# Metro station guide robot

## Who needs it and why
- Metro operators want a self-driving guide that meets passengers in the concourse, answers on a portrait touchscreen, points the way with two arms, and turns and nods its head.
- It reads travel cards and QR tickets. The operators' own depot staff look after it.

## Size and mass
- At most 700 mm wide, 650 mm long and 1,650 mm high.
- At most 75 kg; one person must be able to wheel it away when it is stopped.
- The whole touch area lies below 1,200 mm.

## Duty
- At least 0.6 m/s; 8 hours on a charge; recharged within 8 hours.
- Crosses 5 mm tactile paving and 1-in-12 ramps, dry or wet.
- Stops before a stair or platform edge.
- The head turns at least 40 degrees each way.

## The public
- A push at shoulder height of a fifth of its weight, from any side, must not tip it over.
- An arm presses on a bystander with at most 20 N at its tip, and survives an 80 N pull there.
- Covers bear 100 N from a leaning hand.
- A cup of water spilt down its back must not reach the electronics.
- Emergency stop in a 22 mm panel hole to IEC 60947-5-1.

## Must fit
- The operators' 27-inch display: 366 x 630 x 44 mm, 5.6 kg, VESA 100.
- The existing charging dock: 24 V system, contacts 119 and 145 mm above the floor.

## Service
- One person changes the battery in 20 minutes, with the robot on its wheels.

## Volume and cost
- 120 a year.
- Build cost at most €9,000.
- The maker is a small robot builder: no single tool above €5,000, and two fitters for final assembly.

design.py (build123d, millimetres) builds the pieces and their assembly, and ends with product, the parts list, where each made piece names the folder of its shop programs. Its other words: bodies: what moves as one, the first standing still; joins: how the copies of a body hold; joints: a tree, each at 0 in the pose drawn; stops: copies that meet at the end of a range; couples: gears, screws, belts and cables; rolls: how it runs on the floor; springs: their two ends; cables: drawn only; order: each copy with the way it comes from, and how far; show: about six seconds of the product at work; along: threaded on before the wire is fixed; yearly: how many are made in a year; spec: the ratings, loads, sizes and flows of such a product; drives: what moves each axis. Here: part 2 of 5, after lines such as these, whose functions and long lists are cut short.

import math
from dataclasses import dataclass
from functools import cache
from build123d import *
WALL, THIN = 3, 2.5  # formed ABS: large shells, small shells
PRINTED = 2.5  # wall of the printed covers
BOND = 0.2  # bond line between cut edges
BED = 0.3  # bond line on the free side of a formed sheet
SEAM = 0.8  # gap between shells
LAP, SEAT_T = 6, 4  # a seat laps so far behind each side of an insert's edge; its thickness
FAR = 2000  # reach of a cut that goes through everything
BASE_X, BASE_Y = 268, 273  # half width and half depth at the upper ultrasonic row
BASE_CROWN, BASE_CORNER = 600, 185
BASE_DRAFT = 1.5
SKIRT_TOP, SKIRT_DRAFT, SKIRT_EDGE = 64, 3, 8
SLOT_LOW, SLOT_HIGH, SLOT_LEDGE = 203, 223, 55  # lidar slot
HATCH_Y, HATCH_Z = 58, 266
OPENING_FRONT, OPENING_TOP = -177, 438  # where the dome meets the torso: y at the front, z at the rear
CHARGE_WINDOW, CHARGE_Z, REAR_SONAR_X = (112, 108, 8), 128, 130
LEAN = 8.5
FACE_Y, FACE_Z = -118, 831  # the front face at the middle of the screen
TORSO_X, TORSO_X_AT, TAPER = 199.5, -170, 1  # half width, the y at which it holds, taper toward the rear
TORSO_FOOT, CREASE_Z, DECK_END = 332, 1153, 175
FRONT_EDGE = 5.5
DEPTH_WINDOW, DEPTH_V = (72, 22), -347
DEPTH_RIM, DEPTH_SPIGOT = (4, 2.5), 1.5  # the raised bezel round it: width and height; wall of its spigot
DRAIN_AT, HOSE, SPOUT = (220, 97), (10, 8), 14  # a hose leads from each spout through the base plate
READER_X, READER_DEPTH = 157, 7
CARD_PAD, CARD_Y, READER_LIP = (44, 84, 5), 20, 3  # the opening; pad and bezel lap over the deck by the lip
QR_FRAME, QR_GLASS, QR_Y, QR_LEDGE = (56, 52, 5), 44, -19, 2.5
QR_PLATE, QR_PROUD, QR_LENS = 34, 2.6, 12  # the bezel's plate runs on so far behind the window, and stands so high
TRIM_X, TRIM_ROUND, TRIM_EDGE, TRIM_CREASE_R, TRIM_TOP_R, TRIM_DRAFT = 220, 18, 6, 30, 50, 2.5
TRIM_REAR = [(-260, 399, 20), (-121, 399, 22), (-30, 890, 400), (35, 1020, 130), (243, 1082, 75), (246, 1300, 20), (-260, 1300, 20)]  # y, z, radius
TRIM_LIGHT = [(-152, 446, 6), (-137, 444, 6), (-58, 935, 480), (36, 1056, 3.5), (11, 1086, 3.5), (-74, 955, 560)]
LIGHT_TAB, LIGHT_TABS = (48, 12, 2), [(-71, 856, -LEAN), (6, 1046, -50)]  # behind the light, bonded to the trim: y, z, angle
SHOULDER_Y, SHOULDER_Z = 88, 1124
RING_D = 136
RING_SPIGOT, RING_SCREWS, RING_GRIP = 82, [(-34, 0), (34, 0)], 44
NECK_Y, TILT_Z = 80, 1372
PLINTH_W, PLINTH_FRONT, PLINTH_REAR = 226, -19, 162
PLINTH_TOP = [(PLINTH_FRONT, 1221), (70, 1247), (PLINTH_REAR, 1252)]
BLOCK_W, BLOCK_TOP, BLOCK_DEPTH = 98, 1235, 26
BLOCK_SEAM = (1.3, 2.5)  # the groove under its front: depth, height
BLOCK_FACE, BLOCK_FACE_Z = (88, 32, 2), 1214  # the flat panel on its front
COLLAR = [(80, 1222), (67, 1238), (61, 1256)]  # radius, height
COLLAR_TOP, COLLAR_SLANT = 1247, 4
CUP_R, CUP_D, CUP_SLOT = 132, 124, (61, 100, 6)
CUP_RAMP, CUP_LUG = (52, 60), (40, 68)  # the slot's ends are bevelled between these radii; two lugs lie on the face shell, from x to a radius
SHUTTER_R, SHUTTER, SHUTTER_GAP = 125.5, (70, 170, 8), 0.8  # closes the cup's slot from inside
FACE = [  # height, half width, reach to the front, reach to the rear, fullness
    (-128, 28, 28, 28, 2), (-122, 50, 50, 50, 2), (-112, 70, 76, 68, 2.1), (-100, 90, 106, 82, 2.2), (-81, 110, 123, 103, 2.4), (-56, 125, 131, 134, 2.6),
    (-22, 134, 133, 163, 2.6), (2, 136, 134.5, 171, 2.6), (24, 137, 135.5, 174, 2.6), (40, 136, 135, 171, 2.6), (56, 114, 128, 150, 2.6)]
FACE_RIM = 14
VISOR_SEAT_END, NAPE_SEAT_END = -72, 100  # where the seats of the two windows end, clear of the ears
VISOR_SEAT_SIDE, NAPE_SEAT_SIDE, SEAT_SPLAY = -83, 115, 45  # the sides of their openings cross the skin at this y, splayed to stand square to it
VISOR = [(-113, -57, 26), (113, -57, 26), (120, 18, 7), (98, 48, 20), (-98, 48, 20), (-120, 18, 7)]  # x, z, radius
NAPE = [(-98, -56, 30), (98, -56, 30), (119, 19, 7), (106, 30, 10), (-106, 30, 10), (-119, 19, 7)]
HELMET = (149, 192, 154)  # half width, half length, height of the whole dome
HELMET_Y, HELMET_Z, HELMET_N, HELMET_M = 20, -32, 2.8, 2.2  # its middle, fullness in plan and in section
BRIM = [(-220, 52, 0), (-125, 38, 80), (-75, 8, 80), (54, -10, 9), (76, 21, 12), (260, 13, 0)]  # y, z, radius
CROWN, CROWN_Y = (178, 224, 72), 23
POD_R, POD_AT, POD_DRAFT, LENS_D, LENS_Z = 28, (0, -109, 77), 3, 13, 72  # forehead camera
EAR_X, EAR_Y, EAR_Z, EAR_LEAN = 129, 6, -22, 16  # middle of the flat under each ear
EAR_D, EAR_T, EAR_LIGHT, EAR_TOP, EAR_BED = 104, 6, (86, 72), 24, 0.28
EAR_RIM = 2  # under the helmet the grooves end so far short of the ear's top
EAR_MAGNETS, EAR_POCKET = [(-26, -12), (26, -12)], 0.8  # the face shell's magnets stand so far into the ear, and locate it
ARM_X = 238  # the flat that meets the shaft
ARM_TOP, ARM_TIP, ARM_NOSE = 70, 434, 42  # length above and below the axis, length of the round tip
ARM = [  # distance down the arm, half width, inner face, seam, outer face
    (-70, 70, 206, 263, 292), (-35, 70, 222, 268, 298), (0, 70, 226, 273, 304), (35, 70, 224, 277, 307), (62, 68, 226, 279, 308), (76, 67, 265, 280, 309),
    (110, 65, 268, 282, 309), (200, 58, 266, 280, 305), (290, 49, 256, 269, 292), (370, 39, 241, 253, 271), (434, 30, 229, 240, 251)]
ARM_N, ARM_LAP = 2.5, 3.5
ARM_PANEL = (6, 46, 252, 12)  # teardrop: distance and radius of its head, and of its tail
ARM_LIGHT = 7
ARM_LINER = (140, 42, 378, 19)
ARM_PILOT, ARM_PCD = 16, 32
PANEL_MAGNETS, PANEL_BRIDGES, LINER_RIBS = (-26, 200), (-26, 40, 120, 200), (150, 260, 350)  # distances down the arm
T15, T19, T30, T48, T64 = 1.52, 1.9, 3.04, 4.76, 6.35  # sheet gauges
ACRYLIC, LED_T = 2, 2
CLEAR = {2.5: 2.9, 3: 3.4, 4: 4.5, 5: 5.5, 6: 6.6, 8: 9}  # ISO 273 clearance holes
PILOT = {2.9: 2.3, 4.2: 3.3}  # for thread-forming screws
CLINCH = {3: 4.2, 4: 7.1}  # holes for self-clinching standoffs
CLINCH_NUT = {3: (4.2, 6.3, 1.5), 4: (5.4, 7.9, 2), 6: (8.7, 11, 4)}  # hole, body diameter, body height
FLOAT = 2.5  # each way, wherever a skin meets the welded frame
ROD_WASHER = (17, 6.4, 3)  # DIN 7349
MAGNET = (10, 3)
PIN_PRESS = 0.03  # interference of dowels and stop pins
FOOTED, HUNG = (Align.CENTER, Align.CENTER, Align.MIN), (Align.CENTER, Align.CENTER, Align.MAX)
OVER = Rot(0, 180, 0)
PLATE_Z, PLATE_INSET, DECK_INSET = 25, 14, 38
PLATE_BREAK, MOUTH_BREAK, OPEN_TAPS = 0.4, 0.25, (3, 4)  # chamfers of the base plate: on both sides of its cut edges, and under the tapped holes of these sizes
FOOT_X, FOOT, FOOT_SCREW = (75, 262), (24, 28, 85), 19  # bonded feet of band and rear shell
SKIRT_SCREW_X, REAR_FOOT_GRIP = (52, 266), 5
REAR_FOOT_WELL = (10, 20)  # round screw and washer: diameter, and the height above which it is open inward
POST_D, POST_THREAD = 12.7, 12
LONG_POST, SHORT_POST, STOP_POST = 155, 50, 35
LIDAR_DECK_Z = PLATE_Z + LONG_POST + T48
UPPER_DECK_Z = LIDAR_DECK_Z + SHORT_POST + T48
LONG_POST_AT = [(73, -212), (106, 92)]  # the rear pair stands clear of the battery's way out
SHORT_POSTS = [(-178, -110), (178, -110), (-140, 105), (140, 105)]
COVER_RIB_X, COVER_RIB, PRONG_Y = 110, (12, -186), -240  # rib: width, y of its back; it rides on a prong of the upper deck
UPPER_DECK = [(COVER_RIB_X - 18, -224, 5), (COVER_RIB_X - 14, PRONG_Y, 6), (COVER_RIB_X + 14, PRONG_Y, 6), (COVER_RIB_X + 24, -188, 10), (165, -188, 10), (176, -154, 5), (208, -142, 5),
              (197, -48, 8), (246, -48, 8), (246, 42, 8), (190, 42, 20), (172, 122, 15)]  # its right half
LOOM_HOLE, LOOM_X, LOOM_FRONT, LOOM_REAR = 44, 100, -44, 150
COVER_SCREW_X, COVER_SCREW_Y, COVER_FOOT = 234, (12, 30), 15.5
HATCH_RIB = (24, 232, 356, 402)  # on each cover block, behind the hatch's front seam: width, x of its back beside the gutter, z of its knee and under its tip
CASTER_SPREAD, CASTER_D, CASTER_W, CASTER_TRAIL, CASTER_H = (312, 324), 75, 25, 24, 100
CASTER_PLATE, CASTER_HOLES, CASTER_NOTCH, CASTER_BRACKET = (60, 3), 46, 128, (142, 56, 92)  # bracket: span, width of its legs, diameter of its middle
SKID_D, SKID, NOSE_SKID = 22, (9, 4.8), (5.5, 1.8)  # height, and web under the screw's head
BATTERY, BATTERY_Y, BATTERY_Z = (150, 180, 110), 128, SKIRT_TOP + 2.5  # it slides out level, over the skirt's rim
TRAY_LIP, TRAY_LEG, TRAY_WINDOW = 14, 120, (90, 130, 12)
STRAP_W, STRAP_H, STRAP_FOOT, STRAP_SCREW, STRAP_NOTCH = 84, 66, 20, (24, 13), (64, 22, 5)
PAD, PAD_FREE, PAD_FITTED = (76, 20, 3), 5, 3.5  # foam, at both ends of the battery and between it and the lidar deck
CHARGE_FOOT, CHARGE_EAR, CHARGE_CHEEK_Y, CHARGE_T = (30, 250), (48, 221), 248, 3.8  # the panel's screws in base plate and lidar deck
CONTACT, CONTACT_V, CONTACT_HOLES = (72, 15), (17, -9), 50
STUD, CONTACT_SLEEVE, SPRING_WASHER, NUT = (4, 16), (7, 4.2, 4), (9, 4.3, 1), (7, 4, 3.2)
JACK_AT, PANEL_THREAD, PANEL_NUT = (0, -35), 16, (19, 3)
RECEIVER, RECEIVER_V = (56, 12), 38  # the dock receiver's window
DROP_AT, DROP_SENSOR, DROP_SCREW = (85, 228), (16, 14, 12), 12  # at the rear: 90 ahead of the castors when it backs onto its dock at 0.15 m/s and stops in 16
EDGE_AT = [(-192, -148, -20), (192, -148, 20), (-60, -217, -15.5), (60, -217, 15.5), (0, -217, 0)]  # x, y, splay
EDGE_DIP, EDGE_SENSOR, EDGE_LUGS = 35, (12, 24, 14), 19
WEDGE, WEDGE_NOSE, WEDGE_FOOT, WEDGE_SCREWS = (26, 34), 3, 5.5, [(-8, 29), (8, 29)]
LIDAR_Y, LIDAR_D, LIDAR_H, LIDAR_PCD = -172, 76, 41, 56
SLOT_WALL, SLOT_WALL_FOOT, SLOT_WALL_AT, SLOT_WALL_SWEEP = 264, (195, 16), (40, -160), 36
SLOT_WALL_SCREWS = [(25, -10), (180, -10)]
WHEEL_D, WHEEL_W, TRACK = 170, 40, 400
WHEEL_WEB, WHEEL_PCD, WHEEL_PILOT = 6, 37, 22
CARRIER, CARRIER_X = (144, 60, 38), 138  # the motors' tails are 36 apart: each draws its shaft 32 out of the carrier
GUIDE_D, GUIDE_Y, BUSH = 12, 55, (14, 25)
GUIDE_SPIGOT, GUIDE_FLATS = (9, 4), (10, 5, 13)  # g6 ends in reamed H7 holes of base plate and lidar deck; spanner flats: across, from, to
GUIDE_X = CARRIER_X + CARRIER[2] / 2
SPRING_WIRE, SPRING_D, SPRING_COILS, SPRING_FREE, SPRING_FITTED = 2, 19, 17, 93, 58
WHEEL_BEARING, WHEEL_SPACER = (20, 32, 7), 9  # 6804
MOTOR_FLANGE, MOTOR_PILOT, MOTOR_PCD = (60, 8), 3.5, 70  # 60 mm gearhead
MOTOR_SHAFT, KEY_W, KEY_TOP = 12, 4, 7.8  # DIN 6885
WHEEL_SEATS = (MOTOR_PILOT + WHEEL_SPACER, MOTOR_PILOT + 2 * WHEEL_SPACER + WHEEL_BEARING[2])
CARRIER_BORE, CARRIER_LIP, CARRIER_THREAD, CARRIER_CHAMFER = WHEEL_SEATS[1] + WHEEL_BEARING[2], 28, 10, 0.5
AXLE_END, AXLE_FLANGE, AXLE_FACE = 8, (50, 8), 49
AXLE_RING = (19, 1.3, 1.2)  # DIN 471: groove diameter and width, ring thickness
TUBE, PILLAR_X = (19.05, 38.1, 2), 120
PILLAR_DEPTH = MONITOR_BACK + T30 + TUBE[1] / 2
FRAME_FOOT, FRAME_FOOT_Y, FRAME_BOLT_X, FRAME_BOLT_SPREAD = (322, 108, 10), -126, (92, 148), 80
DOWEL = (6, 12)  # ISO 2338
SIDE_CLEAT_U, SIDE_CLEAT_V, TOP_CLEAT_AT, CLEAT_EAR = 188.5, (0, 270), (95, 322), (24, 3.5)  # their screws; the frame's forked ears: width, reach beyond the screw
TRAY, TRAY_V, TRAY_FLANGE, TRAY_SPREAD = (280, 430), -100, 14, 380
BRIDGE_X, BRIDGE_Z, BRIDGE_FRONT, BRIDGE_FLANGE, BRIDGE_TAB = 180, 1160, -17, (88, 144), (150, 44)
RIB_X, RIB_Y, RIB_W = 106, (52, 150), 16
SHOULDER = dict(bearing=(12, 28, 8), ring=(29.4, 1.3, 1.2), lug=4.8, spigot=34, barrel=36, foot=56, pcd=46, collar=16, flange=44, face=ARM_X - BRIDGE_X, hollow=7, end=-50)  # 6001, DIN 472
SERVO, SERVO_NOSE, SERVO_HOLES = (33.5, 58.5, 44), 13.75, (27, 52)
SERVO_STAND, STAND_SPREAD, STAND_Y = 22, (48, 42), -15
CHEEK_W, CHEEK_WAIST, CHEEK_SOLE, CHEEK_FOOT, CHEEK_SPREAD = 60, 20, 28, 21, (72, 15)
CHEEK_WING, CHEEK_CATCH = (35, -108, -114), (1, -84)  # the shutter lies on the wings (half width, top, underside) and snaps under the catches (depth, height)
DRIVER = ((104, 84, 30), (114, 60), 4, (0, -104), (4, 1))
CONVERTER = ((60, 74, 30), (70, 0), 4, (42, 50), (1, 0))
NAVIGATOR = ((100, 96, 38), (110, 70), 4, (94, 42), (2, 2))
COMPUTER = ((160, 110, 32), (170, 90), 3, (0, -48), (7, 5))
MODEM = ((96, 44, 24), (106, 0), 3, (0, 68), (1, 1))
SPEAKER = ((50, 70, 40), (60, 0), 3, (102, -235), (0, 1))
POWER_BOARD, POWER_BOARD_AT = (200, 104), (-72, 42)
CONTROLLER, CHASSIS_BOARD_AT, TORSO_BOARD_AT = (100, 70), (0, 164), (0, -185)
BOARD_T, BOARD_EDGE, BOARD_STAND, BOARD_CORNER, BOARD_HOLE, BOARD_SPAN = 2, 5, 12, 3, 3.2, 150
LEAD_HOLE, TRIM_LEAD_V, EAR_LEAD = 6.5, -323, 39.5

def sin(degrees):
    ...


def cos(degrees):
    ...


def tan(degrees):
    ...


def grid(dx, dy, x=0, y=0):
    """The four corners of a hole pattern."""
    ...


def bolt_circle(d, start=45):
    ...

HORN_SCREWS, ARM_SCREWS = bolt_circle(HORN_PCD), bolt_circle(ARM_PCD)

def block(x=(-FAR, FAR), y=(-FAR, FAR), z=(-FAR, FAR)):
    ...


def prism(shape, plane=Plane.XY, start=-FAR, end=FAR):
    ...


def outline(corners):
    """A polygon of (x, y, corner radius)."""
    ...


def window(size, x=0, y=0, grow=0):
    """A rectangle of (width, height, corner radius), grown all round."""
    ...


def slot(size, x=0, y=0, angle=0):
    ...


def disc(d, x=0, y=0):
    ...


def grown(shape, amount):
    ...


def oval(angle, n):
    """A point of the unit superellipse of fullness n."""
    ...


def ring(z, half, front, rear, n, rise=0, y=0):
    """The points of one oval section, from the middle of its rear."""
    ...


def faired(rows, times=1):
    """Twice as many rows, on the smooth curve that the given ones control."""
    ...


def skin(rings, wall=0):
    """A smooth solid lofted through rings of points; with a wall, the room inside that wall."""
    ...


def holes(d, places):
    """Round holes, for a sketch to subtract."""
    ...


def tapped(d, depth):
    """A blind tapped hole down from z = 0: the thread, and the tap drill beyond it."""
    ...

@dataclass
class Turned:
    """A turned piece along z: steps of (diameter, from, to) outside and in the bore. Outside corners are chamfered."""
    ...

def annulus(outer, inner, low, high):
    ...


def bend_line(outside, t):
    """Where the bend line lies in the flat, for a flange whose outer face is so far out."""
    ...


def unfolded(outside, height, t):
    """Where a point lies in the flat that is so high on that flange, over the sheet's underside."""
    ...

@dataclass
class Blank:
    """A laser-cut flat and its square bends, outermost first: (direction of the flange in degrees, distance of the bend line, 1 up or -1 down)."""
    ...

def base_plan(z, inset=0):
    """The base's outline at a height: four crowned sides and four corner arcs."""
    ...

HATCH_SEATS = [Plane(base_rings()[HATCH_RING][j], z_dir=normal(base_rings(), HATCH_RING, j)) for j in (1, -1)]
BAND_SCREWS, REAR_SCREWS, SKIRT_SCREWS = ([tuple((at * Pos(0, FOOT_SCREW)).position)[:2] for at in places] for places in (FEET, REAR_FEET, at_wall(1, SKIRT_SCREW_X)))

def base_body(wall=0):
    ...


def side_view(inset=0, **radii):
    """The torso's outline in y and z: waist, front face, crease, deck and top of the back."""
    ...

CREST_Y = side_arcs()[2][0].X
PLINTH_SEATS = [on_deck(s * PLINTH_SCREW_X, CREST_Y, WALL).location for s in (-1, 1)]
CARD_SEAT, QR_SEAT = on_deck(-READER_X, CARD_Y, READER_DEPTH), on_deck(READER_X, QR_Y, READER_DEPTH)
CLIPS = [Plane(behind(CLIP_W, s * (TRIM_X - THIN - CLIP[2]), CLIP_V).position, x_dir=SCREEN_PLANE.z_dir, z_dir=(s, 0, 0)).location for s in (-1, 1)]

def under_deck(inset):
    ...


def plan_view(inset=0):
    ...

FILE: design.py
def trim_body(wall=0):
    """The right trim's solid: fully rounded along the front and the top, with a small radius along the rear."""
    rounded, root = [], TORSO_X - 20 - wall
    inset = wall - (TORSO_X - root) * tan(TRIM_DRAFT)
    for shape, r in ((side_view(inset, crease=TRIM_CREASE_R, top=TRIM_TOP_R), TRIM_ROUND), (grown(outline(TRIM_REAR), -inset), TRIM_EDGE)):
        with BuildPart(mode=Mode.PRIVATE) as p:
            extrude(Plane.YZ.offset(root) * shape, TRIM_X - wall - root, dir=(1, 0, 0), taper=TRIM_DRAFT)
            fillet(p.faces().sort_by(Axis.X)[-1].edges(), r - wall)
        rounded.append(p.part)
    with BuildPart(mode=Mode.PRIVATE) as p:
        add(rounded[0] & rounded[1])
        fillet(p.edges().filter_by(GeomType.BSPLINE).filter_by(lambda e: e.center().Z < TRIM_REAR[0][1] + TRIM_EDGE and e.center().Y < -150), FRONT_EDGE - wall)
    return p.part


def trim_openings():
    """The light's window, and a slot for the shoulder ring that points at the pegs, so that the trim floats along its length."""
    pegs = CLIPS[1].position
    angle = math.degrees(math.atan2(SHOULDER_Z - pegs.Z, SHOULDER_Y - pegs.Y))
    return [outline(TRIM_LIGHT), slot((RING_SPIGOT + 2 * FLOAT, RING_SPIGOT), SHOULDER_Y, SHOULDER_Z, angle)]


@cache
def make_right_trim():
    with BuildPart() as p:
        add(trim_body() - trim_body(THIN))
        add(prism(plan_view()), mode=Mode.SUBTRACT)
        add([prism(opening, Plane.YZ, TRIM_X - THIN - 0.5) for opening in trim_openings()], mode=Mode.SUBTRACT)
    return p.part


def make_left_trim():
    with BuildPart() as p:
        mirror(make_right_trim(), about=Plane.YZ)
    return p.part


def make_trim_light():
    with BuildPart() as p:
        extrude(grown(outline(TRIM_LIGHT), -BOND), ACRYLIC, dir=(0, 0, 1))
    return p.part


def make_light_tab():
    with BuildPart() as p:
        extrude(window(LIGHT_TAB), ACRYLIC)
    return p.part


def make_depth_window():
    """Bonded behind the front shell, lapping its opening."""
    with BuildPart() as p:
        extrude(grown(slot(DEPTH_WINDOW), LAP), ACRYLIC)
    return p.part


def make_depth_bezel():
    """Bonded in the front shell, whose face is z = 0."""
    wide, high = DEPTH_RIM
    with BuildPart() as p:
        extrude(Pos(0, 0, BED) * grown(slot(DEPTH_WINDOW), wide), high - BED, dir=(0, 0, 1))
        add(prism(grown(slot(DEPTH_WINDOW), DEPTH_SPIGOT), start=BED - WALL, end=BED))
        add(prism(slot(DEPTH_WINDOW)), mode=Mode.SUBTRACT)
        fillet(p.faces().sort_by(Axis.Z)[-1].edges(), 1.5)
    return p.part


def make_card_pad():
    """Lies on the deck by its lip, with a flat underneath for the reader."""
    with BuildPart() as p:
        add(prism(window(CARD_PAD, -READER_X, CARD_Y, -BOND)) & under_deck(-1))
        split(bisect_by=CARD_SEAT, keep=Keep.TOP)
        add((prism(window(CARD_PAD, -READER_X, CARD_Y, READER_LIP), start=CREASE_Z) & under_deck(-1.5)) - under_deck(-BED))
    return p.part


def make_qr_bezel():
    with BuildPart() as p:
        add(prism(window(QR_FRAME, READER_X, QR_Y, -BOND)) & under_deck(-1))
        split(bisect_by=QR_SEAT, keep=Keep.TOP)
        add((prism(window((QR_FRAME[0], QR_FRAME[1] + QR_PLATE, QR_FRAME[2]), READER_X, QR_Y + QR_PLATE / 2, READER_LIP), start=CREASE_Z) & under_deck(-QR_PROUD)) - under_deck(-BED - BOND / 2))
        add(prism(window((QR_GLASS, QR_GLASS, 2), grow=BOND), QR_SEAT, QR_LEDGE), mode=Mode.SUBTRACT)
        add(prism(window((QR_GLASS - 4, QR_GLASS - 4, 2)), QR_SEAT), mode=Mode.SUBTRACT)
    return p.part


def make_qr_window():
    with BuildPart() as p:
        extrude(window((QR_GLASS, QR_GLASS, 2)), ACRYLIC)
    return p.part


def make_shoulder_ring():
    """Lies on the trim round the shoulder shaft; two legs reach through to the bridge, which is z = 0."""
    seat, top = TRIM_X + BED - BRIDGE_X, ARM_X - 1.5 - BRIDGE_X
    r, spigot, bore = RING_D / 2, RING_SPIGOT / 2 - BED, SHOULDER["flange"] / 2 + 2
    with BuildPart() as p:
        with BuildSketch(Plane.XZ):
            add(outline([(bore, top, 0), (bore, top - PRINTED, 0), (spigot - PRINTED, top - PRINTED, 0), (spigot - PRINTED, seat - 4, 0), (spigot, seat - 4, 1), (spigot, top - PRINTED, 0),
                         (r - 5, top - PRINTED, 2), (r - 5, seat, 0), (r + 2, seat, 0), (r + 1, seat + 7, 2), (r - 1.5, seat + 7, 0), (r - 2, top, 4)]))
        revolve(axis=Axis.Z)
        with Locations(*RING_SCREWS):
            Cylinder(5.5, top - 1, align=FOOTED)
        with Locations(Pos(0, 0, top)), Locations(*RING_SCREWS):
            CounterBoreHole(CLEAR[4] / 2, 3.9, top - RING_GRIP)
    return p.part


# ======== Neck covers
def plinth_body(wall=0):
    (front, low), middle, (rear, high) = PLINTH_TOP
    with BuildPart(mode=Mode.PRIVATE) as p:
        with BuildSketch(Plane.YZ):
            with BuildLine():
                top = ThreePointArc((front + wall, low - wall * 0.6), (middle[0], middle[1] - wall), (rear - wall, high - wall))
                Polyline(top @ 1, (rear - wall, CREASE_Z - wall), (front + wall, CREASE_Z - wall), top @ 0)
            make_face()
        extrude(amount=PLINTH_W / 2 - wall, both=True)
        fillet(p.edges().filter_by_position(Axis.Z, CREASE_Z + 1, FAR), 8 - wall)
    return p.part


def collar_body(wall=0):
    with BuildPart(mode=Mode.PRIVATE) as p:
        with BuildSketch(Plane.XZ.offset(-NECK_Y)):
            with BuildLine():
                flare = ThreePointArc(*((r - 1.6 * wall, z) for r, z in COLLAR))
                Polyline(flare @ 1, (0, COLLAR[-1][1]), (0, COLLAR[0][1]), flare @ 0)
            make_face()
        revolve(axis=Axis((0, NECK_Y, 0), (0, 0, 1)))
    return p.part


def block_body(grow=0):
    with BuildPart(mode=Mode.PRIVATE) as p:
        add(block((-BLOCK_W / 2 - grow, BLOCK_W / 2 + grow), (PLINTH_FRONT - 2 - grow, PLINTH_FRONT - 2 + BLOCK_DEPTH + grow), (CREASE_Z + grow, BLOCK_TOP + grow)))
        fillet(p.edges().filter_by_position(Axis.Z, CREASE_Z + 9, FAR), 3.5 + grow)
    return p.part


def make_neck_plinth():
    """The silver saddle on the deck, with the flared collar in which the neck cup turns."""
    with BuildPart() as p:
        add(plinth_body() + collar_body())
        add([plinth_body(PRINTED) - prism(disc(2 * COLLAR[0][0] - 8, 0, NECK_Y), start=COLLAR_TOP - 4), collar_body(PRINTED)], mode=Mode.SUBTRACT)
        add(Plane((0, NECK_Y, COLLAR_TOP), z_dir=(0, -sin(COLLAR_SLANT), cos(COLLAR_SLANT))) * Solid.make_cylinder(COLLAR[1][0] + 4, 40), mode=Mode.SUBTRACT)
        add(block_body(BOND), mode=Mode.SUBTRACT)
        add([prism(disc(11, seat.position.X, CREST_Y)) & plinth_body(1) for seat in PLINTH_SEATS])
        add(under_deck(-BED), mode=Mode.SUBTRACT)
        with Locations(*PLINTH_SEATS):
            Hole(PILOT[4.2] / 2, depth=18)
    return p.part


def make_neck_block():
    with BuildPart() as p:
        add(block_body())
        with Locations((0, PLINTH_FRONT + 16, BLOCK_TOP - 125)):  # the arched lip under the chin
            lip = Cylinder(130, 10, rotation=(90, 0, 0), mode=Mode.PRIVATE)
        add(lip & block(z=(BLOCK_TOP - 1, FAR)))
        add(prism(window(BLOCK_FACE, y=BLOCK_FACE_Z), Plane.XZ, -PLINTH_FRONT, 3 - PLINTH_FRONT))
        add([block_body(-PRINTED), under_deck(-BED)], mode=Mode.SUBTRACT)
        add(under_deck(-BLOCK_SEAM[1]) & block(y=(-FAR, PLINTH_FRONT - 2 + BLOCK_SEAM[0])), mode=Mode.SUBTRACT)
    return p.part


def make_neck_cup():
    """A cap of the ball about the tilt axis, slotted for the neck cheeks; it is bonded in the face shell, on two lugs."""
    inner, (foot, top) = SHUTTER_R + SHUTTER_GAP, CUP_RAMP
    ramp = [(foot - 4, -math.sqrt((inner + 1) ** 2 - foot ** 2), 0), (top, -math.sqrt(CUP_R ** 2 - top ** 2) - BOND, 0)]
    with BuildPart() as p:
        Sphere(CUP_R)
        add(prism(disc(CUP_D - 2 * BOND), end=0), mode=Mode.INTERSECT)
        add([annulus(2 * CUP_LUG[1], CUP_D - 8, -CUP_R, 0) & block(x=side) & Pos(0, 0, BOND) * head_body(THIN) for side in ((CUP_LUG[0], FAR), (-FAR, -CUP_LUG[0]))])
        Sphere(inner, mode=Mode.SUBTRACT)
        add(prism(window(CUP_SLOT)), mode=Mode.SUBTRACT)
        bevel = revolve(Plane.XZ * outline([(0, ramp[0][1], 0), *ramp, (top, -2 * CUP_R, 0), (0, -2 * CUP_R, 0)]), Axis.Z, mode=Mode.PRIVATE)
        add(bevel & block(x=(CUP_SLOT[2] - CUP_SLOT[0] / 2, CUP_SLOT[0] / 2 - CUP_SLOT[2])), mode=Mode.SUBTRACT)
    return p.part


def make_neck_shutter():
    """A band of the ball just inside the cup. It stays with the neck, so that a nod never opens the cup's slot."""
    (wing, seat, _), (barb, catch), half, wide = CHEEK_WING, CHEEK_CATCH, CHEEK_W / 2 + BED, CUP_SLOT[0] / 2
    tongue = outline([(half, seat, 0), (half + 1.6, seat, 0), (half + 1.6, catch - BOND, 0), (half - barb, catch - BOND, 0), (half - barb, catch - 1, 0), (half, catch - 4, 0)])
    with BuildPart() as p:
        Sphere(SHUTTER_R)
        add(Solid.make_sphere(SHUTTER_R - 2) - block(y=(-wing - 3, wing + 3), z=(-FAR, seat + PRINTED)), mode=Mode.SUBTRACT)
        add(prism(window(SHUTTER), end=0), mode=Mode.INTERSECT)
        add([block((-wide, wide), (-half, half)), block((-wide, wide), (-wing - BED, wing + BED), (-FAR, seat))], mode=Mode.SUBTRACT)
        add([Rot(0, 0, angle) * prism(tongue, Plane.YZ, x - 4, x + 4) for angle in (0, 180) for x in ((-SERVO[2] - T30) / 2, (SERVO[2] + T30) / 2)])
    return p.part


# ======== Head shells
EARS = [Plane((s * EAR_X, EAR_Y, EAR_Z), x_dir=(0, s, 0), z_dir=(s * cos(EAR_LEAN), 0, -sin(EAR_LEAN))) for s in (-1, 1)]
EAR_HOLES = [(EAR_Y, EAR_Z - EAR_LEAD * cos(EAR_LEAN)), (0, 0), *HORN_SCREWS]
EAR_MAGNET_SEATS = [ear.location * Pos(at) for ear in EARS for at in EAR_MAGNETS]


@cache
def head_body(wall=0):
    return skin([ring(*row) for row in faired(FACE)], wall)


def face_body(wall=0):
    with BuildPart(mode=Mode.PRIVATE) as p:
        add(head_body(wall))
        for ear in EARS:
            split(bisect_by=ear.offset(-wall), keep=Keep.BOTTOM)
    return p.part


def face_notches():
    return [prism(outline(VISOR), Plane.XZ, start=0), prism(outline(NAPE), Plane.XZ, end=0)]


def make_face_shell():
    with BuildPart() as p:
        add(face_body() - face_body(THIN))
        split(bisect_by=Plane.XY.offset(FACE_RIM), keep=Keep.BOTTOM)
        add([*face_notches(), prism(disc(CUP_D))], mode=Mode.SUBTRACT)
        add([prism(disc(LEAD_HOLE, *at), Plane.YZ) for at in EAR_HOLES], mode=Mode.SUBTRACT)  # for the lights' leads and the driver's way to the tilt screws
        with Locations(*EAR_MAGNET_SEATS):
            Hole((MAGNET[0] + BOND) / 2, depth=2 * THIN)
    return p.part


def window_seat(corners, reach, side):
    """A strip that is bonded behind the edge of a notch in the face shell; the window is bonded onto it."""
    def opening(y):
        wider = (abs(y) - abs(side)) * tan(SEAT_SPLAY)
        return Plane.XZ.offset(-y) * grown(outline([(math.copysign(abs(x) + wider, x), z, r) for x, z, r in corners]), -LAP)
    with BuildPart() as p:
        add(prism(grown(outline(corners), LAP), Plane.XZ) & block(y=reach, z=(-FAR, FACE_RIM)))
        loft([opening(y) for y in reach], ruled=True, mode=Mode.SUBTRACT)
        add(head_body(THIN + BOND / 2), mode=Mode.INTERSECT)
        add(head_body(THIN + SEAT_T), mode=Mode.SUBTRACT)
    return p.part


def make_visor_seat():
    return window_seat(VISOR, (-HELMET[1], VISOR_SEAT_END), VISOR_SEAT_SIDE)


def make_nape_seat():
    return window_seat(NAPE, (NAPE_SEAT_END, HELMET[1]), NAPE_SEAT_SIDE)


def make_visor():
    with BuildPart() as p:
        add(head_body() - head_body(THIN))
        add(prism(grown(outline(VISOR), -BOND), Plane.XZ, start=0), mode=Mode.INTERSECT)
    return p.part


def make_nape_panel():
    with BuildPart() as p:
        add(head_body() - head_body(THIN))
        add(prism(grown(outline(NAPE), -BOND), Plane.XZ, end=0), mode=Mode.INTERSECT)
    return p.part


@cache
def helmet_body(wall=0):
    half, long, high = HELMET
    rows = [oval(a, HELMET_M) for a in range(0, 90, 8)]
    with BuildPart(mode=Mode.PRIVATE) as p:
        add(skin([ring(HELMET_Z + high * v, half * u, long * u, long * u, HELMET_N, y=HELMET_Y) for u, v in rows], wall))
        with BuildSketch(Plane(POD_AT, x_dir=(0, 1, 0), z_dir=(1, 0, 0))):  # the camera pod: a ball on a drafted foot
            with BuildLine():
                ball = CenterArc((0, 0), POD_R - wall, POD_DRAFT, 90 - POD_DRAFT)
                foot = PolarLine(ball @ 0, POD_R, POD_DRAFT - 90)
                Polyline(foot @ 1, (0, (foot @ 1).Y), ball @ 1)
            make_face()
        revolve(axis=Axis(POD_AT, (0, 0, 1)))
    return p.part


def under_brim(shift=0):
    return prism(outline([(y, z - shift, r) for y, z, r in BRIM] + [(BRIM[-1][0], -200, 0), (BRIM[0][0], -200, 0)]), Plane.YZ)


def make_helmet():
    with BuildPart() as p:
        add(helmet_body() - helmet_body(THIN))
        add([under_brim(), prism(window(CROWN, y=CROWN_Y)), prism(disc(LENS_D, 0, LENS_Z), Plane.XZ, start=0)], mode=Mode.SUBTRACT)
    return p.part


def make_crown():
    with BuildPart() as p:
        add(helmet_body() - helmet_body(THIN))
        add(prism(window(CROWN, y=CROWN_Y, grow=-BOND), start=0), mode=Mode.INTERSECT)
    return p.part


def ear_arc(outer, inner, top):
    with BuildSketch(mode=Mode.PRIVATE) as s:
        Circle(outer / 2)
        Circle(inner / 2, mode=Mode.SUBTRACT)
        split(bisect_by=Plane.XZ.offset(-top), keep=Keep.TOP)
    return s.sketch


def make_ear():
    """A disc with a groove for the light and a ribbed middle; its top is cut off under the helmet. It pulls off its magnets to bare the tilt screws."""
    outer, inner = EAR_LIGHT
    with BuildPart() as p:
        Cylinder(EAR_D / 2, EAR_T, align=FOOTED)
        fillet(p.edges().sort_by(Axis.Z)[-1], 4.5)
        split(bisect_by=Plane.XZ.offset(-EAR_TOP), keep=Keep.TOP)
        add(prism(ear_arc(outer + 2 * BOND, inner - 2 * BOND, EAR_TOP + 1), start=EAR_T - ACRYLIC - LED_T), mode=Mode.SUBTRACT)
        with BuildSketch(Plane.XY.offset(EAR_T)):
            for r in range(32, 3, -4):
                Circle(r)
                Circle(r - 1.6, mode=Mode.SUBTRACT)
            split(bisect_by=Plane.XZ.offset(EAR_RIM - EAR_TOP), keep=Keep.TOP)
        extrude(amount=-1, mode=Mode.SUBTRACT)
        add(prism(disc(LEAD_HOLE, 0, -EAR_LEAD)), mode=Mode.SUBTRACT)  # way for the light's socket
        with Locations(*EAR_MAGNETS):
            Hole((MAGNET[0] + BED) / 2, depth=MAGNET[1] + EAR_POCKET)
    return p.part


def make_ear_light():
    with BuildPart() as p:
        extrude(ear_arc(*EAR_LIGHT, EAR_TOP), ACRYLIC)
    return p.part


# ======== Arm shells
def arm_row(s):
    """Half width, inner face, seam and outer face at a distance down the arm."""
    rows = faired(ARM, 5)
    a, b = next((a, b) for a, b in zip(rows, rows[1:]) if s <= b[0] or b is rows[-1])
    return [p + (q - p) * (s - a[0]) / (b[0] - a[0]) for p, q in zip(a[1:], b[1:])]


@cache
def arm_body(side, wall=0):
    """The solid of the outer (1) or inner (-1) half; it is widest a little beyond the seam, which gives the rim its draft."""
    neck = ARM_TIP - ARM_NOSE
    stations = [(neck + ARM_NOSE * cos(a), sin(a)) for a in (12, 26, 41, 57, 73)]
    stations += [(s, 1) for s in (neck, 377, 358, 334, 306, 275, 243, 212, 183, 158, 137, 120, 106, 95, 86, 79, 73, 67, 61, 54, 45, 35, 24, 12)]
    stations += [(-ARM_TOP * cos(a), sin(a)) for a in range(90, 0, -9)]
    rings = []
    for s, f in stations:
        half, inner, seam, outer = arm_row(s)
        widest = seam - side * ARM_LAP
        thick = abs((outer if side > 0 else inner) - widest)
        unit = [oval(math.degrees(math.atan2(1.5 * sin(a), cos(a))), ARM_N) for a in range(90 + 90 * side, 450 + 90 * side, 10)]
        rings.append([Vector(widest + f * u * thick, f * half * v, -s) for u, v in unit])
    with BuildPart(mode=Mode.PRIVATE) as p:
        add(skin(rings, wall))
        if side < 0:
            split(bisect_by=Plane.YZ.offset(ARM_X + wall), keep=Keep.TOP)
    return p.part


def past_seam(side, shift):
    """All that lies on the outer (1) or inner (-1) side of the arm's seam, from a shift beyond it."""
    with BuildSketch(mode=Mode.PRIVATE) as s:
        with BuildLine():
            seam = Spline([(arm_row(at)[2] + side * shift, -at) for at in range(-260, 650, 50)])
            Polyline(seam @ 1, (ARM_X + side * 200, (seam @ 1).Y), (ARM_X + side * 200, (seam @ 0).Y), seam @ 0)
        make_face()
    return prism(s.sketch, Plane.XZ, -300, 300)


def teardrop(size, grow=0):
    head, big, tail, small = size
    big, small = big + grow, small + grow
    lean = math.degrees(math.asin((big - small) / (tail - head)))
    with BuildSketch(mode=Mode.PRIVATE) as s:
        with BuildLine():
            top = CenterArc((0, -head), big, -lean, 180 + 2 * lean)
            end = CenterArc((0, -tail), small, 180 + lean, 180 - 2 * lean)
            Line(top @ 1, end @ 0)
            Line(end @ 1, top @ 0)
        make_face()
    return s.sketch


@cache
def arm_half(side):
    return (arm_body(side) - past_seam(-side, -BOND / 2)) - arm_body(side, THIN)


def make_outer_arm():
    with BuildPart() as p:
        add(arm_half(1))
        add(prism(teardrop(ARM_PANEL, ARM_LIGHT + BOND), Plane.YZ), mode=Mode.SUBTRACT)
    return p.part


def make_arm_light():
    with BuildPart() as p:
        add(arm_half(1) & prism(teardrop(ARM_PANEL, ARM_LIGHT), Plane.YZ))
        add(prism(teardrop(ARM_PANEL, BOND), Plane.YZ), mode=Mode.SUBTRACT)
    return p.part


def make_arm_panel():
    with BuildPart() as p:
        add(arm_half(1) & prism(teardrop(ARM_PANEL), Plane.YZ))
    return p.part


def make_inner_arm():
    with BuildPart() as p:
        add(arm_half(-1))
        add(prism(teardrop(ARM_LINER, BOND), Plane.YZ), mode=Mode.SUBTRACT)
        with Locations(Plane.YZ.offset(ARM_X)):
            Hole(ARM_PILOT / 2, depth=2 * WALL)
            with Locations(*ARM_SCREWS):
                Hole(CLEAR[4] / 2, depth=2 * WALL)
    return p.part


def make_arm_liner():
    with BuildPart() as p:
        add(arm_half(-1) & prism(teardrop(ARM_LINER), Plane.YZ))
    return p.part


@cache
def panel_magnets():
    """Where the magnets of the arm's panel meet those of its seat; z points out."""
    hits = [max(arm_body(1, THIN).find_intersection_points(Axis((0, 0, -s), (1, 0, 0))), key=lambda hit: hit[0].X) for s in PANEL_MAGNETS]
    return [Plane(at, z_dir=out).offset(-MAGNET[1] - BOND / 2).location for at, out in hits]


def make_panel_seat():
    """Two frames and their bridges, bonded inside the outer arm: the light ring is bonded onto it, and the panel lies on it, held by magnets."""
    with BuildSketch(mode=Mode.PRIVATE) as frames:
        add(teardrop(ARM_PANEL, ARM_LIGHT + LAP) - teardrop(ARM_PANEL, ARM_LIGHT - 1.5))
        add(teardrop(ARM_PANEL, 1.5) - teardrop(ARM_PANEL, -LAP))
        add([window((2 * ARM_TOP, 8, 1), y=-s) & teardrop(ARM_PANEL, ARM_LIGHT + 1) for s in PANEL_BRIDGES])
    with BuildPart() as p:
        add(prism(frames.sketch, Plane.YZ) & Pos(-BOND / 2, 0, 0) * arm_body(1, THIN))
        add(Pos(-PRINTED, 0, 0) * arm_body(1, THIN), mode=Mode.SUBTRACT)
        add([at * prism(disc(MAGNET[0] + 5), start=-MAGNET[1] - 1.5, end=MAGNET[1] - 0.8) for at in panel_magnets()])
        add([at * prism(disc(MAGNET[0] + play), start=low, end=2 * MAGNET[1]) for at in panel_magnets() for play, low in ((BED, -MAGNET[1]), (2, 0))], mode=Mode.SUBTRACT)
    return p.part


def make_liner_seat():
    """A frame, bonded inside the inner arm, onto which the liner is bonded; its ribs stand over the seam and locate the outer arm."""
    room = arm_body(-1, THIN)
    with BuildPart() as p:
        add(prism(teardrop(ARM_LINER, LAP) - teardrop(ARM_LINER, -LAP), Plane.YZ, ARM_X - 20, ARM_X + 60))
        add([Pos(SEAT_T, 0, 0) * room, past_seam(1, 0)], mode=Mode.SUBTRACT)
        for s in LINER_RIBS:
            half, inner, seam, _ = arm_row(s)
            add(block((inner, seam + LAP), (-half, half), (-s - LAP / 2, -s + LAP / 2)) - block((seam - 1.5, FAR), (16 - half, half - 16)) & arm_body(1, THIN + BOND / 2))
        add(Pos(BOND / 2, 0, 0) * room, mode=Mode.INTERSECT)
    return p.part


# ======== Chassis
def board_holes(size, at=(0, 0)):
    """At the corners; a long board has two more in the middle."""
    long, wide = (side - 2 * BOARD_EDGE for side in size)
    return grid(long, wide, *at) + grid(0, wide, *at)[:2] * (long > BOARD_SPAN)


def lug_holes(unit, side=1):
    _, pattern, _, (x, y), _ = unit
    return sorted(set(grid(*pattern, side * x, y)))


def mirrored(half):
    return half + [(-x, y, r) for x, y, r in half[::-1]]


def paired(*points):
    """Points on the right, after their twins on the left."""
    return [(s * x, y) for s in (-1, 1) for x, y in points]


CASTERS, GUIDES, LONG_POSTS, DROPS, DRAINS = grid(*CASTER_SPREAD), grid(2 * GUIDE_X, 2 * GUIDE_Y), paired(*LONG_POST_AT), paired(DROP_AT), paired(DRAIN_AT)
CASTER_SEATS = [Pos(x, y) * Rot(0, 0, math.copysign(45 if y > 0 else 135, -x)) for x, y in CASTERS]  # y points into the corner
BUFFERS = [(s * GUIDE_X, 0) for s in (-1, 1)]
LIDAR_DECK_LOOMS = [(-LOOM_X, LOOM_FRONT), (-LOOM_X, LOOM_REAR), (LOOM_X, LOOM_REAR)]

UPPER_DECK_LOOMS = [(s * x, LOOM_FRONT) for x in (LOOM_X, CONVERTER[3][0]) for s in (-1, 1)]
DROP_SCREWS = [(x + math.copysign(DROP_SCREW, x), y) for x, y in DROPS]
WEDGES = [Pos(x, y) * Rot(0, 0, splay) for x, y, splay in EDGE_AT]
EDGE_SEAT = Pos(0, 0, WEDGE_NOSE) * Rot(EDGE_DIP, 0, 0) * Pos(0, EDGE_SENSOR[1] / 2)  # on its wedge
EDGE_SCREWS = [(s * EDGE_LUGS / 2, 0) for s in (-1, 1)]
STRAP_REACH = BATTERY[1] / 2 + PAD_FITTED
STRAPS = [Pos(0, BATTERY_Y, PLATE_Z) * Rot(0, 0, angle) * Pos(0, -STRAP_REACH) for angle in (0, 180)]  # front and rear; y points at the battery
STRAP_SCREWS = [at for s in (-1, 1) for at in paired((STRAP_SCREW[0], BATTERY_Y + s * (STRAP_REACH + STRAP_SCREW[1])))]
LIDAR_SCREWS = [(x, y + LIDAR_Y) for x, y in bolt_circle(LIDAR_PCD)]
SLOT_WALLS = [Pos(s * SLOT_WALL_AT[0], SLOT_WALL_AT[1]) * Rot(0, 0, 90 - s * (90 - SLOT_WALL_SWEEP)) for s in (-1, 1)]
CONVERTER_SCREWS = lug_holes(CONVERTER, -1) + lug_holes(CONVERTER)
COVER_SCREWS = [(s * COVER_SCREW_X, y) for s in (-1, 1) for y in COVER_SCREW_Y]
FRAME_DOWELS = [(s * FRAME_BOLT_X[1], FRAME_FOOT_Y) for s in (-1, 1)]
FRAME_BOLTS = [at for x in FRAME_BOLT_X for at in grid(2 * x, FRAME_BOLT_SPREAD, 0, FRAME_FOOT_Y)]
CHARGE_FACE = Plane((0, BASE_Y, CHARGE_Z), x_dir=(-1, 0, 0), z_dir=(0, 1, 0))


def base_plate_blank():
    with BuildSketch(mode=Mode.PRIVATE) as s:
        add(base_plan(PLATE_Z, PLATE_INSET))
        add([window((WHEEL_W + 10, 150, 8), side * TRACK / 2) for side in (-1, 1)], mode=Mode.SUBTRACT)
        add([seat * slot((2 * CASTER_NOTCH, CASTER_NOTCH), 0, CASTER_NOTCH / 2, 90) for seat in CASTER_SEATS], mode=Mode.SUBTRACT)
        fillet([v for seat in CASTER_SEATS for v in s.vertices().sort_by_distance((seat * Pos(0, CASTER_NOTCH)).position)[:2]], 4)
        add(holes(GUIDE_SPIGOT[0], GUIDES) + holes(CLEAR[6], LONG_POSTS) + holes(CLEAR[4] + 0.5 + BED, BAND_SCREWS) + holes(10, DROPS), mode=Mode.SUBTRACT)
        add(holes(HOSE[0] + BOND, DRAINS), mode=Mode.SUBTRACT)
        add(holes(6, BUFFERS) + holes(4, lug_holes(DRIVER) + STRAP_SCREWS + paired(CHARGE_FOOT) + REAR_SCREWS + SKIRT_SCREWS) + holes(3, DROP_SCREWS), mode=Mode.SUBTRACT)
    return Blank(s.sketch, T48)


def open_rims(face):
    """The cut edges of a face of the base plate that a hand or a hose meets: all openings wider than a guide rod's seat, and last the outline."""
    return [rim for rim in face.wires().sort_by(SortBy.LENGTH) if rim.length > math.pi * (GUIDE_SPIGOT[0] + BOND)]


def make_base_plate():
    with BuildPart() as p:
        extrude(base_plate_blank().flat, T48)
        chamfer([edge for face in p.faces().filter_by(Plane.XY) for rim in open_rims(face) for edge in rim.edges()], PLATE_BREAK)
        chamfer([edge for edge in p.faces().sort_by(Axis.Z)[0].edges().filter_by(GeomType.CIRCLE) if round(2 * edge.radius, 2) in OPEN_TAPS], MOUTH_BREAK)
    return p.part


def caster_bracket_blank():
    """Bridges a notch in the base plate's corner."""
    span, width, middle = CASTER_BRACKET
    with BuildSketch(mode=Mode.PRIVATE) as s:
        Rectangle(2 * unfolded(span / 2, CASTER_H + T30 - PLATE_Z, T30), width)
        Circle(middle / 2)
        add([Rot(0, 0, 45) * hole for hole in holes(CLINCH_NUT[6][0], grid(CASTER_HOLES, CASTER_HOLES))], mode=Mode.SUBTRACT)
    return Blank(s.sketch, T30, [(way, bend_line(span / 2, T30), 1) for way in (0, 180)])


def make_caster_bracket():
    with BuildPart() as p:
        add(caster_bracket_blank().formed())
    return p.part


def skid(high, web):
    """Screwed through the skirt against the base plate; z points down."""
    with BuildPart() as p:
        Cylinder(SKID_D / 2, high, align=FOOTED)
        chamfer(p.edges().sort_by(Axis.Z)[-1], 1)
        with Locations((0, 0, high)):
            CounterBoreHole(CLEAR[4] / 2, CLEAR[4], high - web)
    return p.part


def make_skid():
    return skid(*SKID)


def make_nose_skid():
    return skid(*NOSE_SKID)


def battery_tray_blank():
    """A shelf on two legs, with a lip along each side to guide the battery."""
    side, end = BATTERY[0] / 2 + SEAM + T19, BATTERY[1] / 2 - 8
    with BuildSketch(mode=Mode.PRIVATE) as s:
        RectangleRounded(TRAY_LEG, 2 * unfolded(end, BATTERY_Z - PLATE_Z, T19), 2)
        RectangleRounded(2 * unfolded(side, TRAY_LIP, T19), 2 * end - 60, 5)
        add(window(TRAY_WINDOW), mode=Mode.SUBTRACT)
    return Blank(s.sketch, T19, [(way, bend_line(side, T19), 1) for way in (0, 180)] + [(way, bend_line(end, T19), -1) for way in (90, 270)])


def make_battery_tray():
    with BuildPart() as p:
        add(battery_tray_blank().formed())
    return p.part


def battery_strap_blank():
    """An angle that presses its pad on one end of the battery; that face is y = 0."""
    top = unfolded(0, STRAP_H, T19)
    with BuildSketch(mode=Mode.PRIVATE) as s:
        add(window((STRAP_W, top + STRAP_FOOT, 5), y=(top - STRAP_FOOT) / 2))
        add(holes(CLEAR[4] + 0.3, paired((STRAP_SCREW[0], -STRAP_SCREW[1]))), mode=Mode.SUBTRACT)
    return Blank(s.sketch, T19, [(90, bend_line(0, T19), 1)])


def make_battery_strap():
    with BuildPart() as p:
        add(battery_strap_blank().formed())
    return p.part


def battery_pad_blank():
    return Blank(window(PAD), PAD_FREE)


def make_battery_pad():
    with BuildPart() as p:
        extrude(battery_pad_blank().flat, PAD_FREE)
    return p.part


def lidar_deck_blank():
    with BuildSketch(mode=Mode.PRIVATE) as s:
        add(base_plan(LIDAR_DECK_Z, DECK_INSET))
        add([window((2 * WHEEL_W + 8, 70, 8), side * (TRACK + WHEEL_W) / 2) for side in (-1, 1)] + holes(HOSE[0] + 8, DRAINS) + holes(LOOM_HOLE, LIDAR_DECK_LOOMS), mode=Mode.SUBTRACT)
        add(window(STRAP_NOTCH, 0, STRAP_SCREWS[-1][1]), mode=Mode.SUBTRACT)  # the driver's way to the rear strap
        add(holes(GUIDE_SPIGOT[0], GUIDES) + holes(CLEAR[6], LONG_POSTS + SHORT_POSTS + BUFFERS) + holes(CLEAR[3], LIDAR_SCREWS), mode=Mode.SUBTRACT)
        add(holes(4, CONVERTER_SCREWS + paired(CHARGE_EAR)) + holes(CLINCH[3], board_holes(CONTROLLER, CHASSIS_BOARD_AT)), mode=Mode.SUBTRACT)
        add([wall * hole for wall in SLOT_WALLS for hole in holes(4, SLOT_WALL_SCREWS)], mode=Mode.SUBTRACT)
    return Blank(s.sketch, T48)


def make_lidar_deck():
    with BuildPart() as p:
        extrude(lidar_deck_blank().flat, T48)
    return p.part


def slot_wall_blank():
    """Closes the back of the lidar slot on one side; its far end reaches over the band's ledge."""
    long, wide = SLOT_WALL_FOOT
    ledge, top = (unfolded(0, high, T15) for high in (SLOT_LOW + SEAM - LIDAR_DECK_Z, SLOT_HIGH + 2 - LIDAR_DECK_Z))
    with BuildSketch(mode=Mode.PRIVATE) as s:
        add(outline([(0, -wide, 3), (long, -wide, 3), (long, ledge, 2), (SLOT_WALL, ledge, 2), (SLOT_WALL, top, 3), (0, top, 3)]))
        add(holes(CLEAR[4], SLOT_WALL_SCREWS), mode=Mode.SUBTRACT)
        add(SLOT_WALLS[0].inverse() * disc(ROD_WASHER[0] + 2, *GUIDES[0]), mode=Mode.SUBTRACT)  # room for a guide rod's washer
    return Blank(s.sketch, T15, [(90, bend_line(0, T15), 1)])


def make_slot_wall():
    with BuildPart() as p:
        add(slot_wall_blank().formed())
    return p.part


def upper_deck_blank():
    with BuildSketch(mode=Mode.PRIVATE) as s:
        add(outline(mirrored(UPPER_DECK)))
        add([window((120, 70, 15), 0, FRAME_FOOT_Y), window((110, 60, 15), *POWER_BOARD_AT), window((70, 60, 15), *NAVIGATOR[3])], mode=Mode.SUBTRACT)
        add(holes(LOOM_HOLE, UPPER_DECK_LOOMS) + holes(CLEAR[6], SHORT_POSTS) + holes(CLINCH[3], board_holes(POWER_BOARD, POWER_BOARD_AT)), mode=Mode.SUBTRACT)
        add(holes(10.5, FRAME_BOLTS) + holes(DOWEL[0] - PIN_PRESS, FRAME_DOWELS), mode=Mode.SUBTRACT)  # 10.5 takes the weld nut's pilot
        add(holes(4, COVER_SCREWS + lug_holes(NAVIGATOR)), mode=Mode.SUBTRACT)
        add([wedge * hole for wedge in WEDGES for hole in holes(4, WEDGE_SCREWS)], mode=Mode.SUBTRACT)
    return Blank(s.sketch, T48)


def make_upper_deck():
    with BuildPart() as p:
        extrude(upper_deck_blank().flat, T48)
    return p.part


def post_steps(length):
    return Turned([(POST_D, 0, length)], [])


def post(length):
    """A round post with an M6 hole in each end."""
    with BuildPart() as p:
        revolve(post_steps(length).section(), Axis.Z)
        add([at * tapped(6, POST_THREAD) for at in (Pos(0, 0, length), OVER)], mode=Mode.SUBTRACT)
    return p.part


def make_long_post():
    return post(LONG_POST)


def make_short_post():
    return post(SHORT_POST)


def make_stop_post():
    return post(STOP_POST)


def foot_body():
    """Bonded inside the band or the rear shell, it stands on the base plate; y points inward."""
    width, deep, high = FOOT
    rim = SKIRT_TOP - PLATE_Z
    r = BASE_CROWN - WALL - BOND / 2
    with BuildPart(mode=Mode.PRIVATE) as p:
        extrude(Plane.YZ * outline([(11, 0, 0), (deep, 0, 0), (deep, 18, 3), (7, high, 2), (-3, high, 0), (-3, rim + 4, 0), (11, rim + 4, 3)]), width / 2, both=True)
        with Locations((0, r + BOND / 2, 0)):
            Cone(r + rim * tan(BASE_DRAFT), r - (high - rim) * tan(BASE_DRAFT), high, align=FOOTED, mode=Mode.INTERSECT)
    return p.part


def make_shell_foot():
    """The band's foot, screwed from below."""
    with BuildPart() as p:
        add(foot_body())
        with Locations((0, FOOT_SCREW)):
            Hole(PILOT[4.2] / 2, depth=14)
    return p.part


def make_rear_foot():
    """Screwed from above through the hatch opening, so that the rear shell comes off with the robot on its wheels."""
    well, sill = REAR_FOOT_WELL
    with BuildPart() as p:
        add(foot_body())
        with Locations((0, FOOT_SCREW, FOOT[2])):
            CounterBoreHole(CLEAR[5] / 2, well / 2, FOOT[2] - REAR_FOOT_GRIP)
        add(block((-well / 2, well / 2), (FOOT_SCREW, FAR), (sill, FAR)), mode=Mode.SUBTRACT)
    return p.part


@cache
def make_right_cover_block():
    """Bonded inside the base cover; its foot reaches behind the seam, where a driver gets at it, and bears a rib on which rear shell and hatch lie."""
    x, z, tip, (wide, back, knee, top) = COVER_SCREW_X, UPPER_DECK_Z, TORSO_X + SEAM, HATCH_RIB
    rib = outline([(back, z, 0), (BASE_X, z, 0), (BASE_X, OPENING_TOP, 0), (tip, OPENING_TOP, 0), (tip, top, 2), (back, knee, 60)])
    pocket = prism(window((BASE_X, wide - 2 * SEAT_T, 1), back, HATCH_Y), start=z + COVER_FOOT)
    with BuildPart() as p:
        add(prism(outline([(x - 9, z, 0), (BASE_X, z, 0), (BASE_X, z + 44, 0), (x + 16, z + 44, 3), (x - 9, z + 10, 3)]), Plane.XZ, 4, 36))
        add(block((x - 9, BASE_X), (-10, HATCH_Y + wide / 2), (z, z + COVER_FOOT)))
        add(prism(rib, Plane.XZ.offset(-HATCH_Y), -wide / 2, wide / 2))
        add(Pos(-BOND / 2, 0, -SEAM) * base_body(WALL), mode=Mode.INTERSECT)
        add(Pos(-SEAT_T, 0, -SEAT_T) * base_body(WALL) & pocket, mode=Mode.SUBTRACT)
        add([prism(hole) for hole in holes(CLEAR[4], COVER_SCREWS)], mode=Mode.SUBTRACT)
    return p.part


def make_left_cover_block():
    with BuildPart() as p:
        mirror(make_right_cover_block(), about=Plane.YZ)
    return p.part


@cache
def make_right_cover_rib():
    """Bonded inside the base cover's nose; its fork slides over a prong of the upper deck, above the lidar's plane."""
    (wide, back), z = COVER_RIB, UPPER_DECK_Z
    jaw, tip = z - T48 - BED, PRONG_Y + 14
    side = outline([(-BASE_Y, jaw - 6, 0), (tip, jaw - 6, 1), (tip, jaw - 2, 0), (tip - 5, jaw, 0), (PRONG_Y - 1, jaw, 0), (PRONG_Y - 1, z, 0), (back - 8, z, 0), (back, z + 3, 0),
                    (back, z + 130, 0), (-BASE_Y, z + 130, 0)])
    with BuildPart() as p:
        add(prism(side - outline([(PRONG_Y + 8, z + 12, 5), (back - 10, z + 12, 5), (back - 10, z + 76, 5), (PRONG_Y + 12, z + 46, 20)]), Plane.YZ, COVER_RIB_X - wide / 2, COVER_RIB_X + wide / 2))
        add(Pos(0, BOND, 0) * base_body(WALL), mode=Mode.INTERSECT)
    return p.part


def make_left_cover_rib():
    with BuildPart() as p:
        mirror(make_right_cover_rib(), about=Plane.YZ)
    return p.part


def make_sensor_wedge():
    """Stands on the upper deck and aims an edge sensor at the floor; the sensor looks toward -y."""
    (wide, long), slope = WEDGE, EDGE_SENSOR[1]
    crest = slope * cos(EDGE_DIP)
    with BuildPart() as p:
        extrude(Plane.YZ * outline([(0, 0, 0), (long, 0, 0), (long, WEDGE_FOOT, 1), (crest + 2, WEDGE_FOOT, 2), (crest, WEDGE_NOSE + slope * sin(EDGE_DIP), 0), (0, WEDGE_NOSE, 0)]), wide / 2, both=True)
        with Locations(*WEDGE_SCREWS):
            Hole(CLEAR[4] / 2)
        with Locations(EDGE_SEAT), Locations(*EDGE_SCREWS):
            Hole(PILOT[2.9] / 2, depth=9)
    return p.part


def make_hatch_rail():
    """Bonded inside the rear shell; the hatch lies on its upper half."""
    with BuildPart() as p:
        add(prism(outline([(258, HATCH_Z - 28, 0), (BASE_Y, HATCH_Z - 28, 0), (BASE_Y, HATCH_Z + 29, 0), (232, HATCH_Z + 29, 0), (244, HATCH_Z + 4, 20)]), Plane.YZ, -54, 54))
        add(Pos(0, -BOND, 0) * base_body(WALL), mode=Mode.INTERSECT)
        with Locations(*HATCH_SEATS):
            Hole(PILOT[4.2] / 2, depth=30)
    return p.part


def contact_studs():
    return [(s * CONTACT_HOLES / 2, v) for v in CONTACT_V for s in (-1, 1)]


def make_charge_panel():
    """The insulator for the contacts, with dock receiver and charge socket; it looks through the rear shell. Two cheeks take the dock's push to base plate and lidar deck."""
    (half, ear), top, low = CHARGE_EAR, CHARGE_Z + CHARGE_WINDOW[1] / 2 - 6, CHARGE_Z - CHARGE_WINDOW[1] / 2 + 2
    toe, heel, rim, crest = CHARGE_FOOT[1] - 7, CHARGE_FOOT[1] + 8, BASE_Y - DECK_INSET, LIDAR_DECK_Z + REAR_FOOT_GRIP
    rib = CHARGE_Z + sum(CONTACT_V) / 2
    with BuildPart() as p:
        add(prism(window(CHARGE_WINDOW, grow=-SEAM), CHARGE_FACE, -CHARGE_T, 0))
        cheek = outline([(toe, PLATE_Z, 0), (heel, PLATE_Z, 0), (heel + 6, low, 0), (BASE_Y - 1, low, 0), (BASE_Y - 1, top, 0), (heel + 6, top, 0), (heel, crest, 0), (rim, crest, 0),
                         (rim, top, 0), (CHARGE_CHEEK_Y, top - 16, 8), (CHARGE_CHEEK_Y, low, 0)])
        add([prism(cheek, Plane.YZ, s * half - 2, s * half + 2) for s in (-1, 1)])
        add(block((-half, half), (toe, heel), (PLATE_Z, PLATE_Z + REAR_FOOT_GRIP)))
        add([block((s * half - 8, s * half + 8), (ear - 8, CHARGE_CHEEK_Y), (LIDAR_DECK_Z, crest)) for s in (-1, 1)])
        add(block((-half, half), (CHARGE_CHEEK_Y + 4, BASE_Y - 1), (rib - 2, rib + 2)))
        add([prism(hole) for hole in holes(CLEAR[4], paired(CHARGE_EAR))] + [prism(hole, end=SKIRT_TOP) for hole in holes(CLEAR[4], paired(CHARGE_FOOT))], mode=Mode.SUBTRACT)
        add([prism(hole, start=SKIRT_TOP) for hole in holes(12, paired(CHARGE_FOOT))], mode=Mode.SUBTRACT)  # the driver's way past the rib
        with BuildSketch(CHARGE_FACE):
            add(holes(CONTACT_SLEEVE[0] + BED, contact_studs()) + [disc(PANEL_THREAD + BED, *JACK_AT), slot(RECEIVER, y=RECEIVER_V)])
        extrude(amount=-CHARGE_T, mode=Mode.SUBTRACT)
    return p.part


def charge_contact_blank():
    with BuildSketch(mode=Mode.PRIVATE) as s:
        SlotOverall(*CONTACT)
        add(holes(STUD[0], [(side * CONTACT_HOLES / 2, 0) for side in (-1, 1)]), mode=Mode.SUBTRACT)
    return Blank(s.sketch, T30)


def make_charge_contact():
    with BuildPart() as p:
        extrude(charge_contact_blank().flat, T30)
    return p.part


def bare_board(size):
    with BuildPart() as p:
        extrude(window((*size, BOARD_CORNER)), BOARD_T)
        with Locations(*board_holes(size)):
            Hole(BOARD_HOLE / 2)
    return p.part


def make_power_board():
    return bare_board(POWER_BOARD)


def make_controller_board():
    return bare_board(CONTROLLER)


# ======== Wheel drives; z is along the axle, from the carrier's motor face
AXLE = Turned([(WHEEL_BEARING[0], AXLE_END, CARRIER_BORE), (23.5, CARRIER_BORE, AXLE_FACE - AXLE_FLANGE[1]), (AXLE_FLANGE[0], AXLE_FACE - AXLE_FLANGE[1], AXLE_FACE),
               (WHEEL_PILOT - 0.05, AXLE_FACE, AXLE_FACE + 4)], [(MOTOR_SHAFT, AXLE_END, AXLE_FACE + 4)])


def spacer_steps(bearing, length):
    return Turned([(bearing[1] - 0.1, 0, length)], [(bearing[1] - 4, 0, length)], 0.3)


WHEEL_SPACER_STEPS = spacer_steps(WHEEL_BEARING, WHEEL_SPACER)


def make_wheel_carrier():
    with BuildPart() as p:
        Box(*CARRIER, align=FOOTED)
        Hole(CARRIER_LIP / 2)
        Cylinder(WHEEL_BEARING[1] / 2, CARRIER_BORE, align=FOOTED, mode=Mode.SUBTRACT)
        with Locations(Plane.XZ), Locations(*[(s * GUIDE_Y, CARRIER[2] / 2) for s in (-1, 1)]):
            Hole(BUSH[0] / 2)
        mouths = p.edges().filter_by(GeomType.CIRCLE)
        chamfer([e for e in mouths if e.arc_center.Z < 0.1 or e.arc_center.Y > 1], CARRIER_CHAMFER)
        add([Pos(at) * OVER * tapped(4, CARRIER_THREAD) for at in bolt_circle(MOTOR_PCD)], mode=Mode.SUBTRACT)
    return p.part


def make_wheel_axle():
    groove, width, _ = AXLE_RING
    with BuildPart() as p:
        revolve(AXLE.section(), Axis.Z)
        add(annulus(30, groove, WHEEL_SEATS[0] - width, WHEEL_SEATS[0]), mode=Mode.SUBTRACT)
        add(block((0, KEY_TOP), (-KEY_W / 2, KEY_W / 2)), mode=Mode.SUBTRACT)
        with Locations(*bolt_circle(WHEEL_PCD)):
            Hole(5 / 2, depth=AXLE_FACE)
    return p.part


def make_wheel_spacer():
    with BuildPart() as p:
        revolve(WHEEL_SPACER_STEPS.section(), Axis.Z)
    return p.part


def make_suspension_spring():
    with BuildPart() as p:
        Cylinder(SPRING_D / 2, SPRING_FITTED, align=FOOTED)
        Hole(SPRING_D / 2 - SPRING_WIRE)
    return p.part


# ======== Torso frame
def pillar_v(z):
    """How far up the front face a pillar's middle line reaches a height."""
    return (z - FACE_Z + PILLAR_DEPTH * sin(LEAN)) / cos(LEAN)


PILLAR_ENDS = (pillar_v(UPPER_DECK_Z + T64), pillar_v(BRIDGE_Z - T30))
TRAY_SCREWS = grid(2 * PILLAR_X, TRAY_SPREAD, 0, TRAY_V)
UNIT_SCREWS = lug_holes(COMPUTER) + lug_holes(MODEM) + lug_holes(SPEAKER, -1) + lug_holes(SPEAKER)
CROSSBAR_LONG = 2 * PILLAR_X - TUBE[0]
STANDS = grid(*STAND_SPREAD, 0, STAND_Y)
SERVO_SCREWS = grid(*SERVO_HOLES, 0, SERVO_NOSE - SERVO[1] / 2)
RIB_SCREWS = [(s * RIB_X, y) for s in (-1, 1) for y in RIB_Y]
CLEAT_SCREWS = [(s * u, v) for s in (-1, 1) for u, v in (*((SIDE_CLEAT_U, v) for v in SIDE_CLEAT_V), TOP_CLEAT_AT)]


def tube_section():
    return window((*TUBE[:2], 2 * TUBE[2])) - window((*TUBE[:2], 2 * TUBE[2]), grow=-TUBE[2])
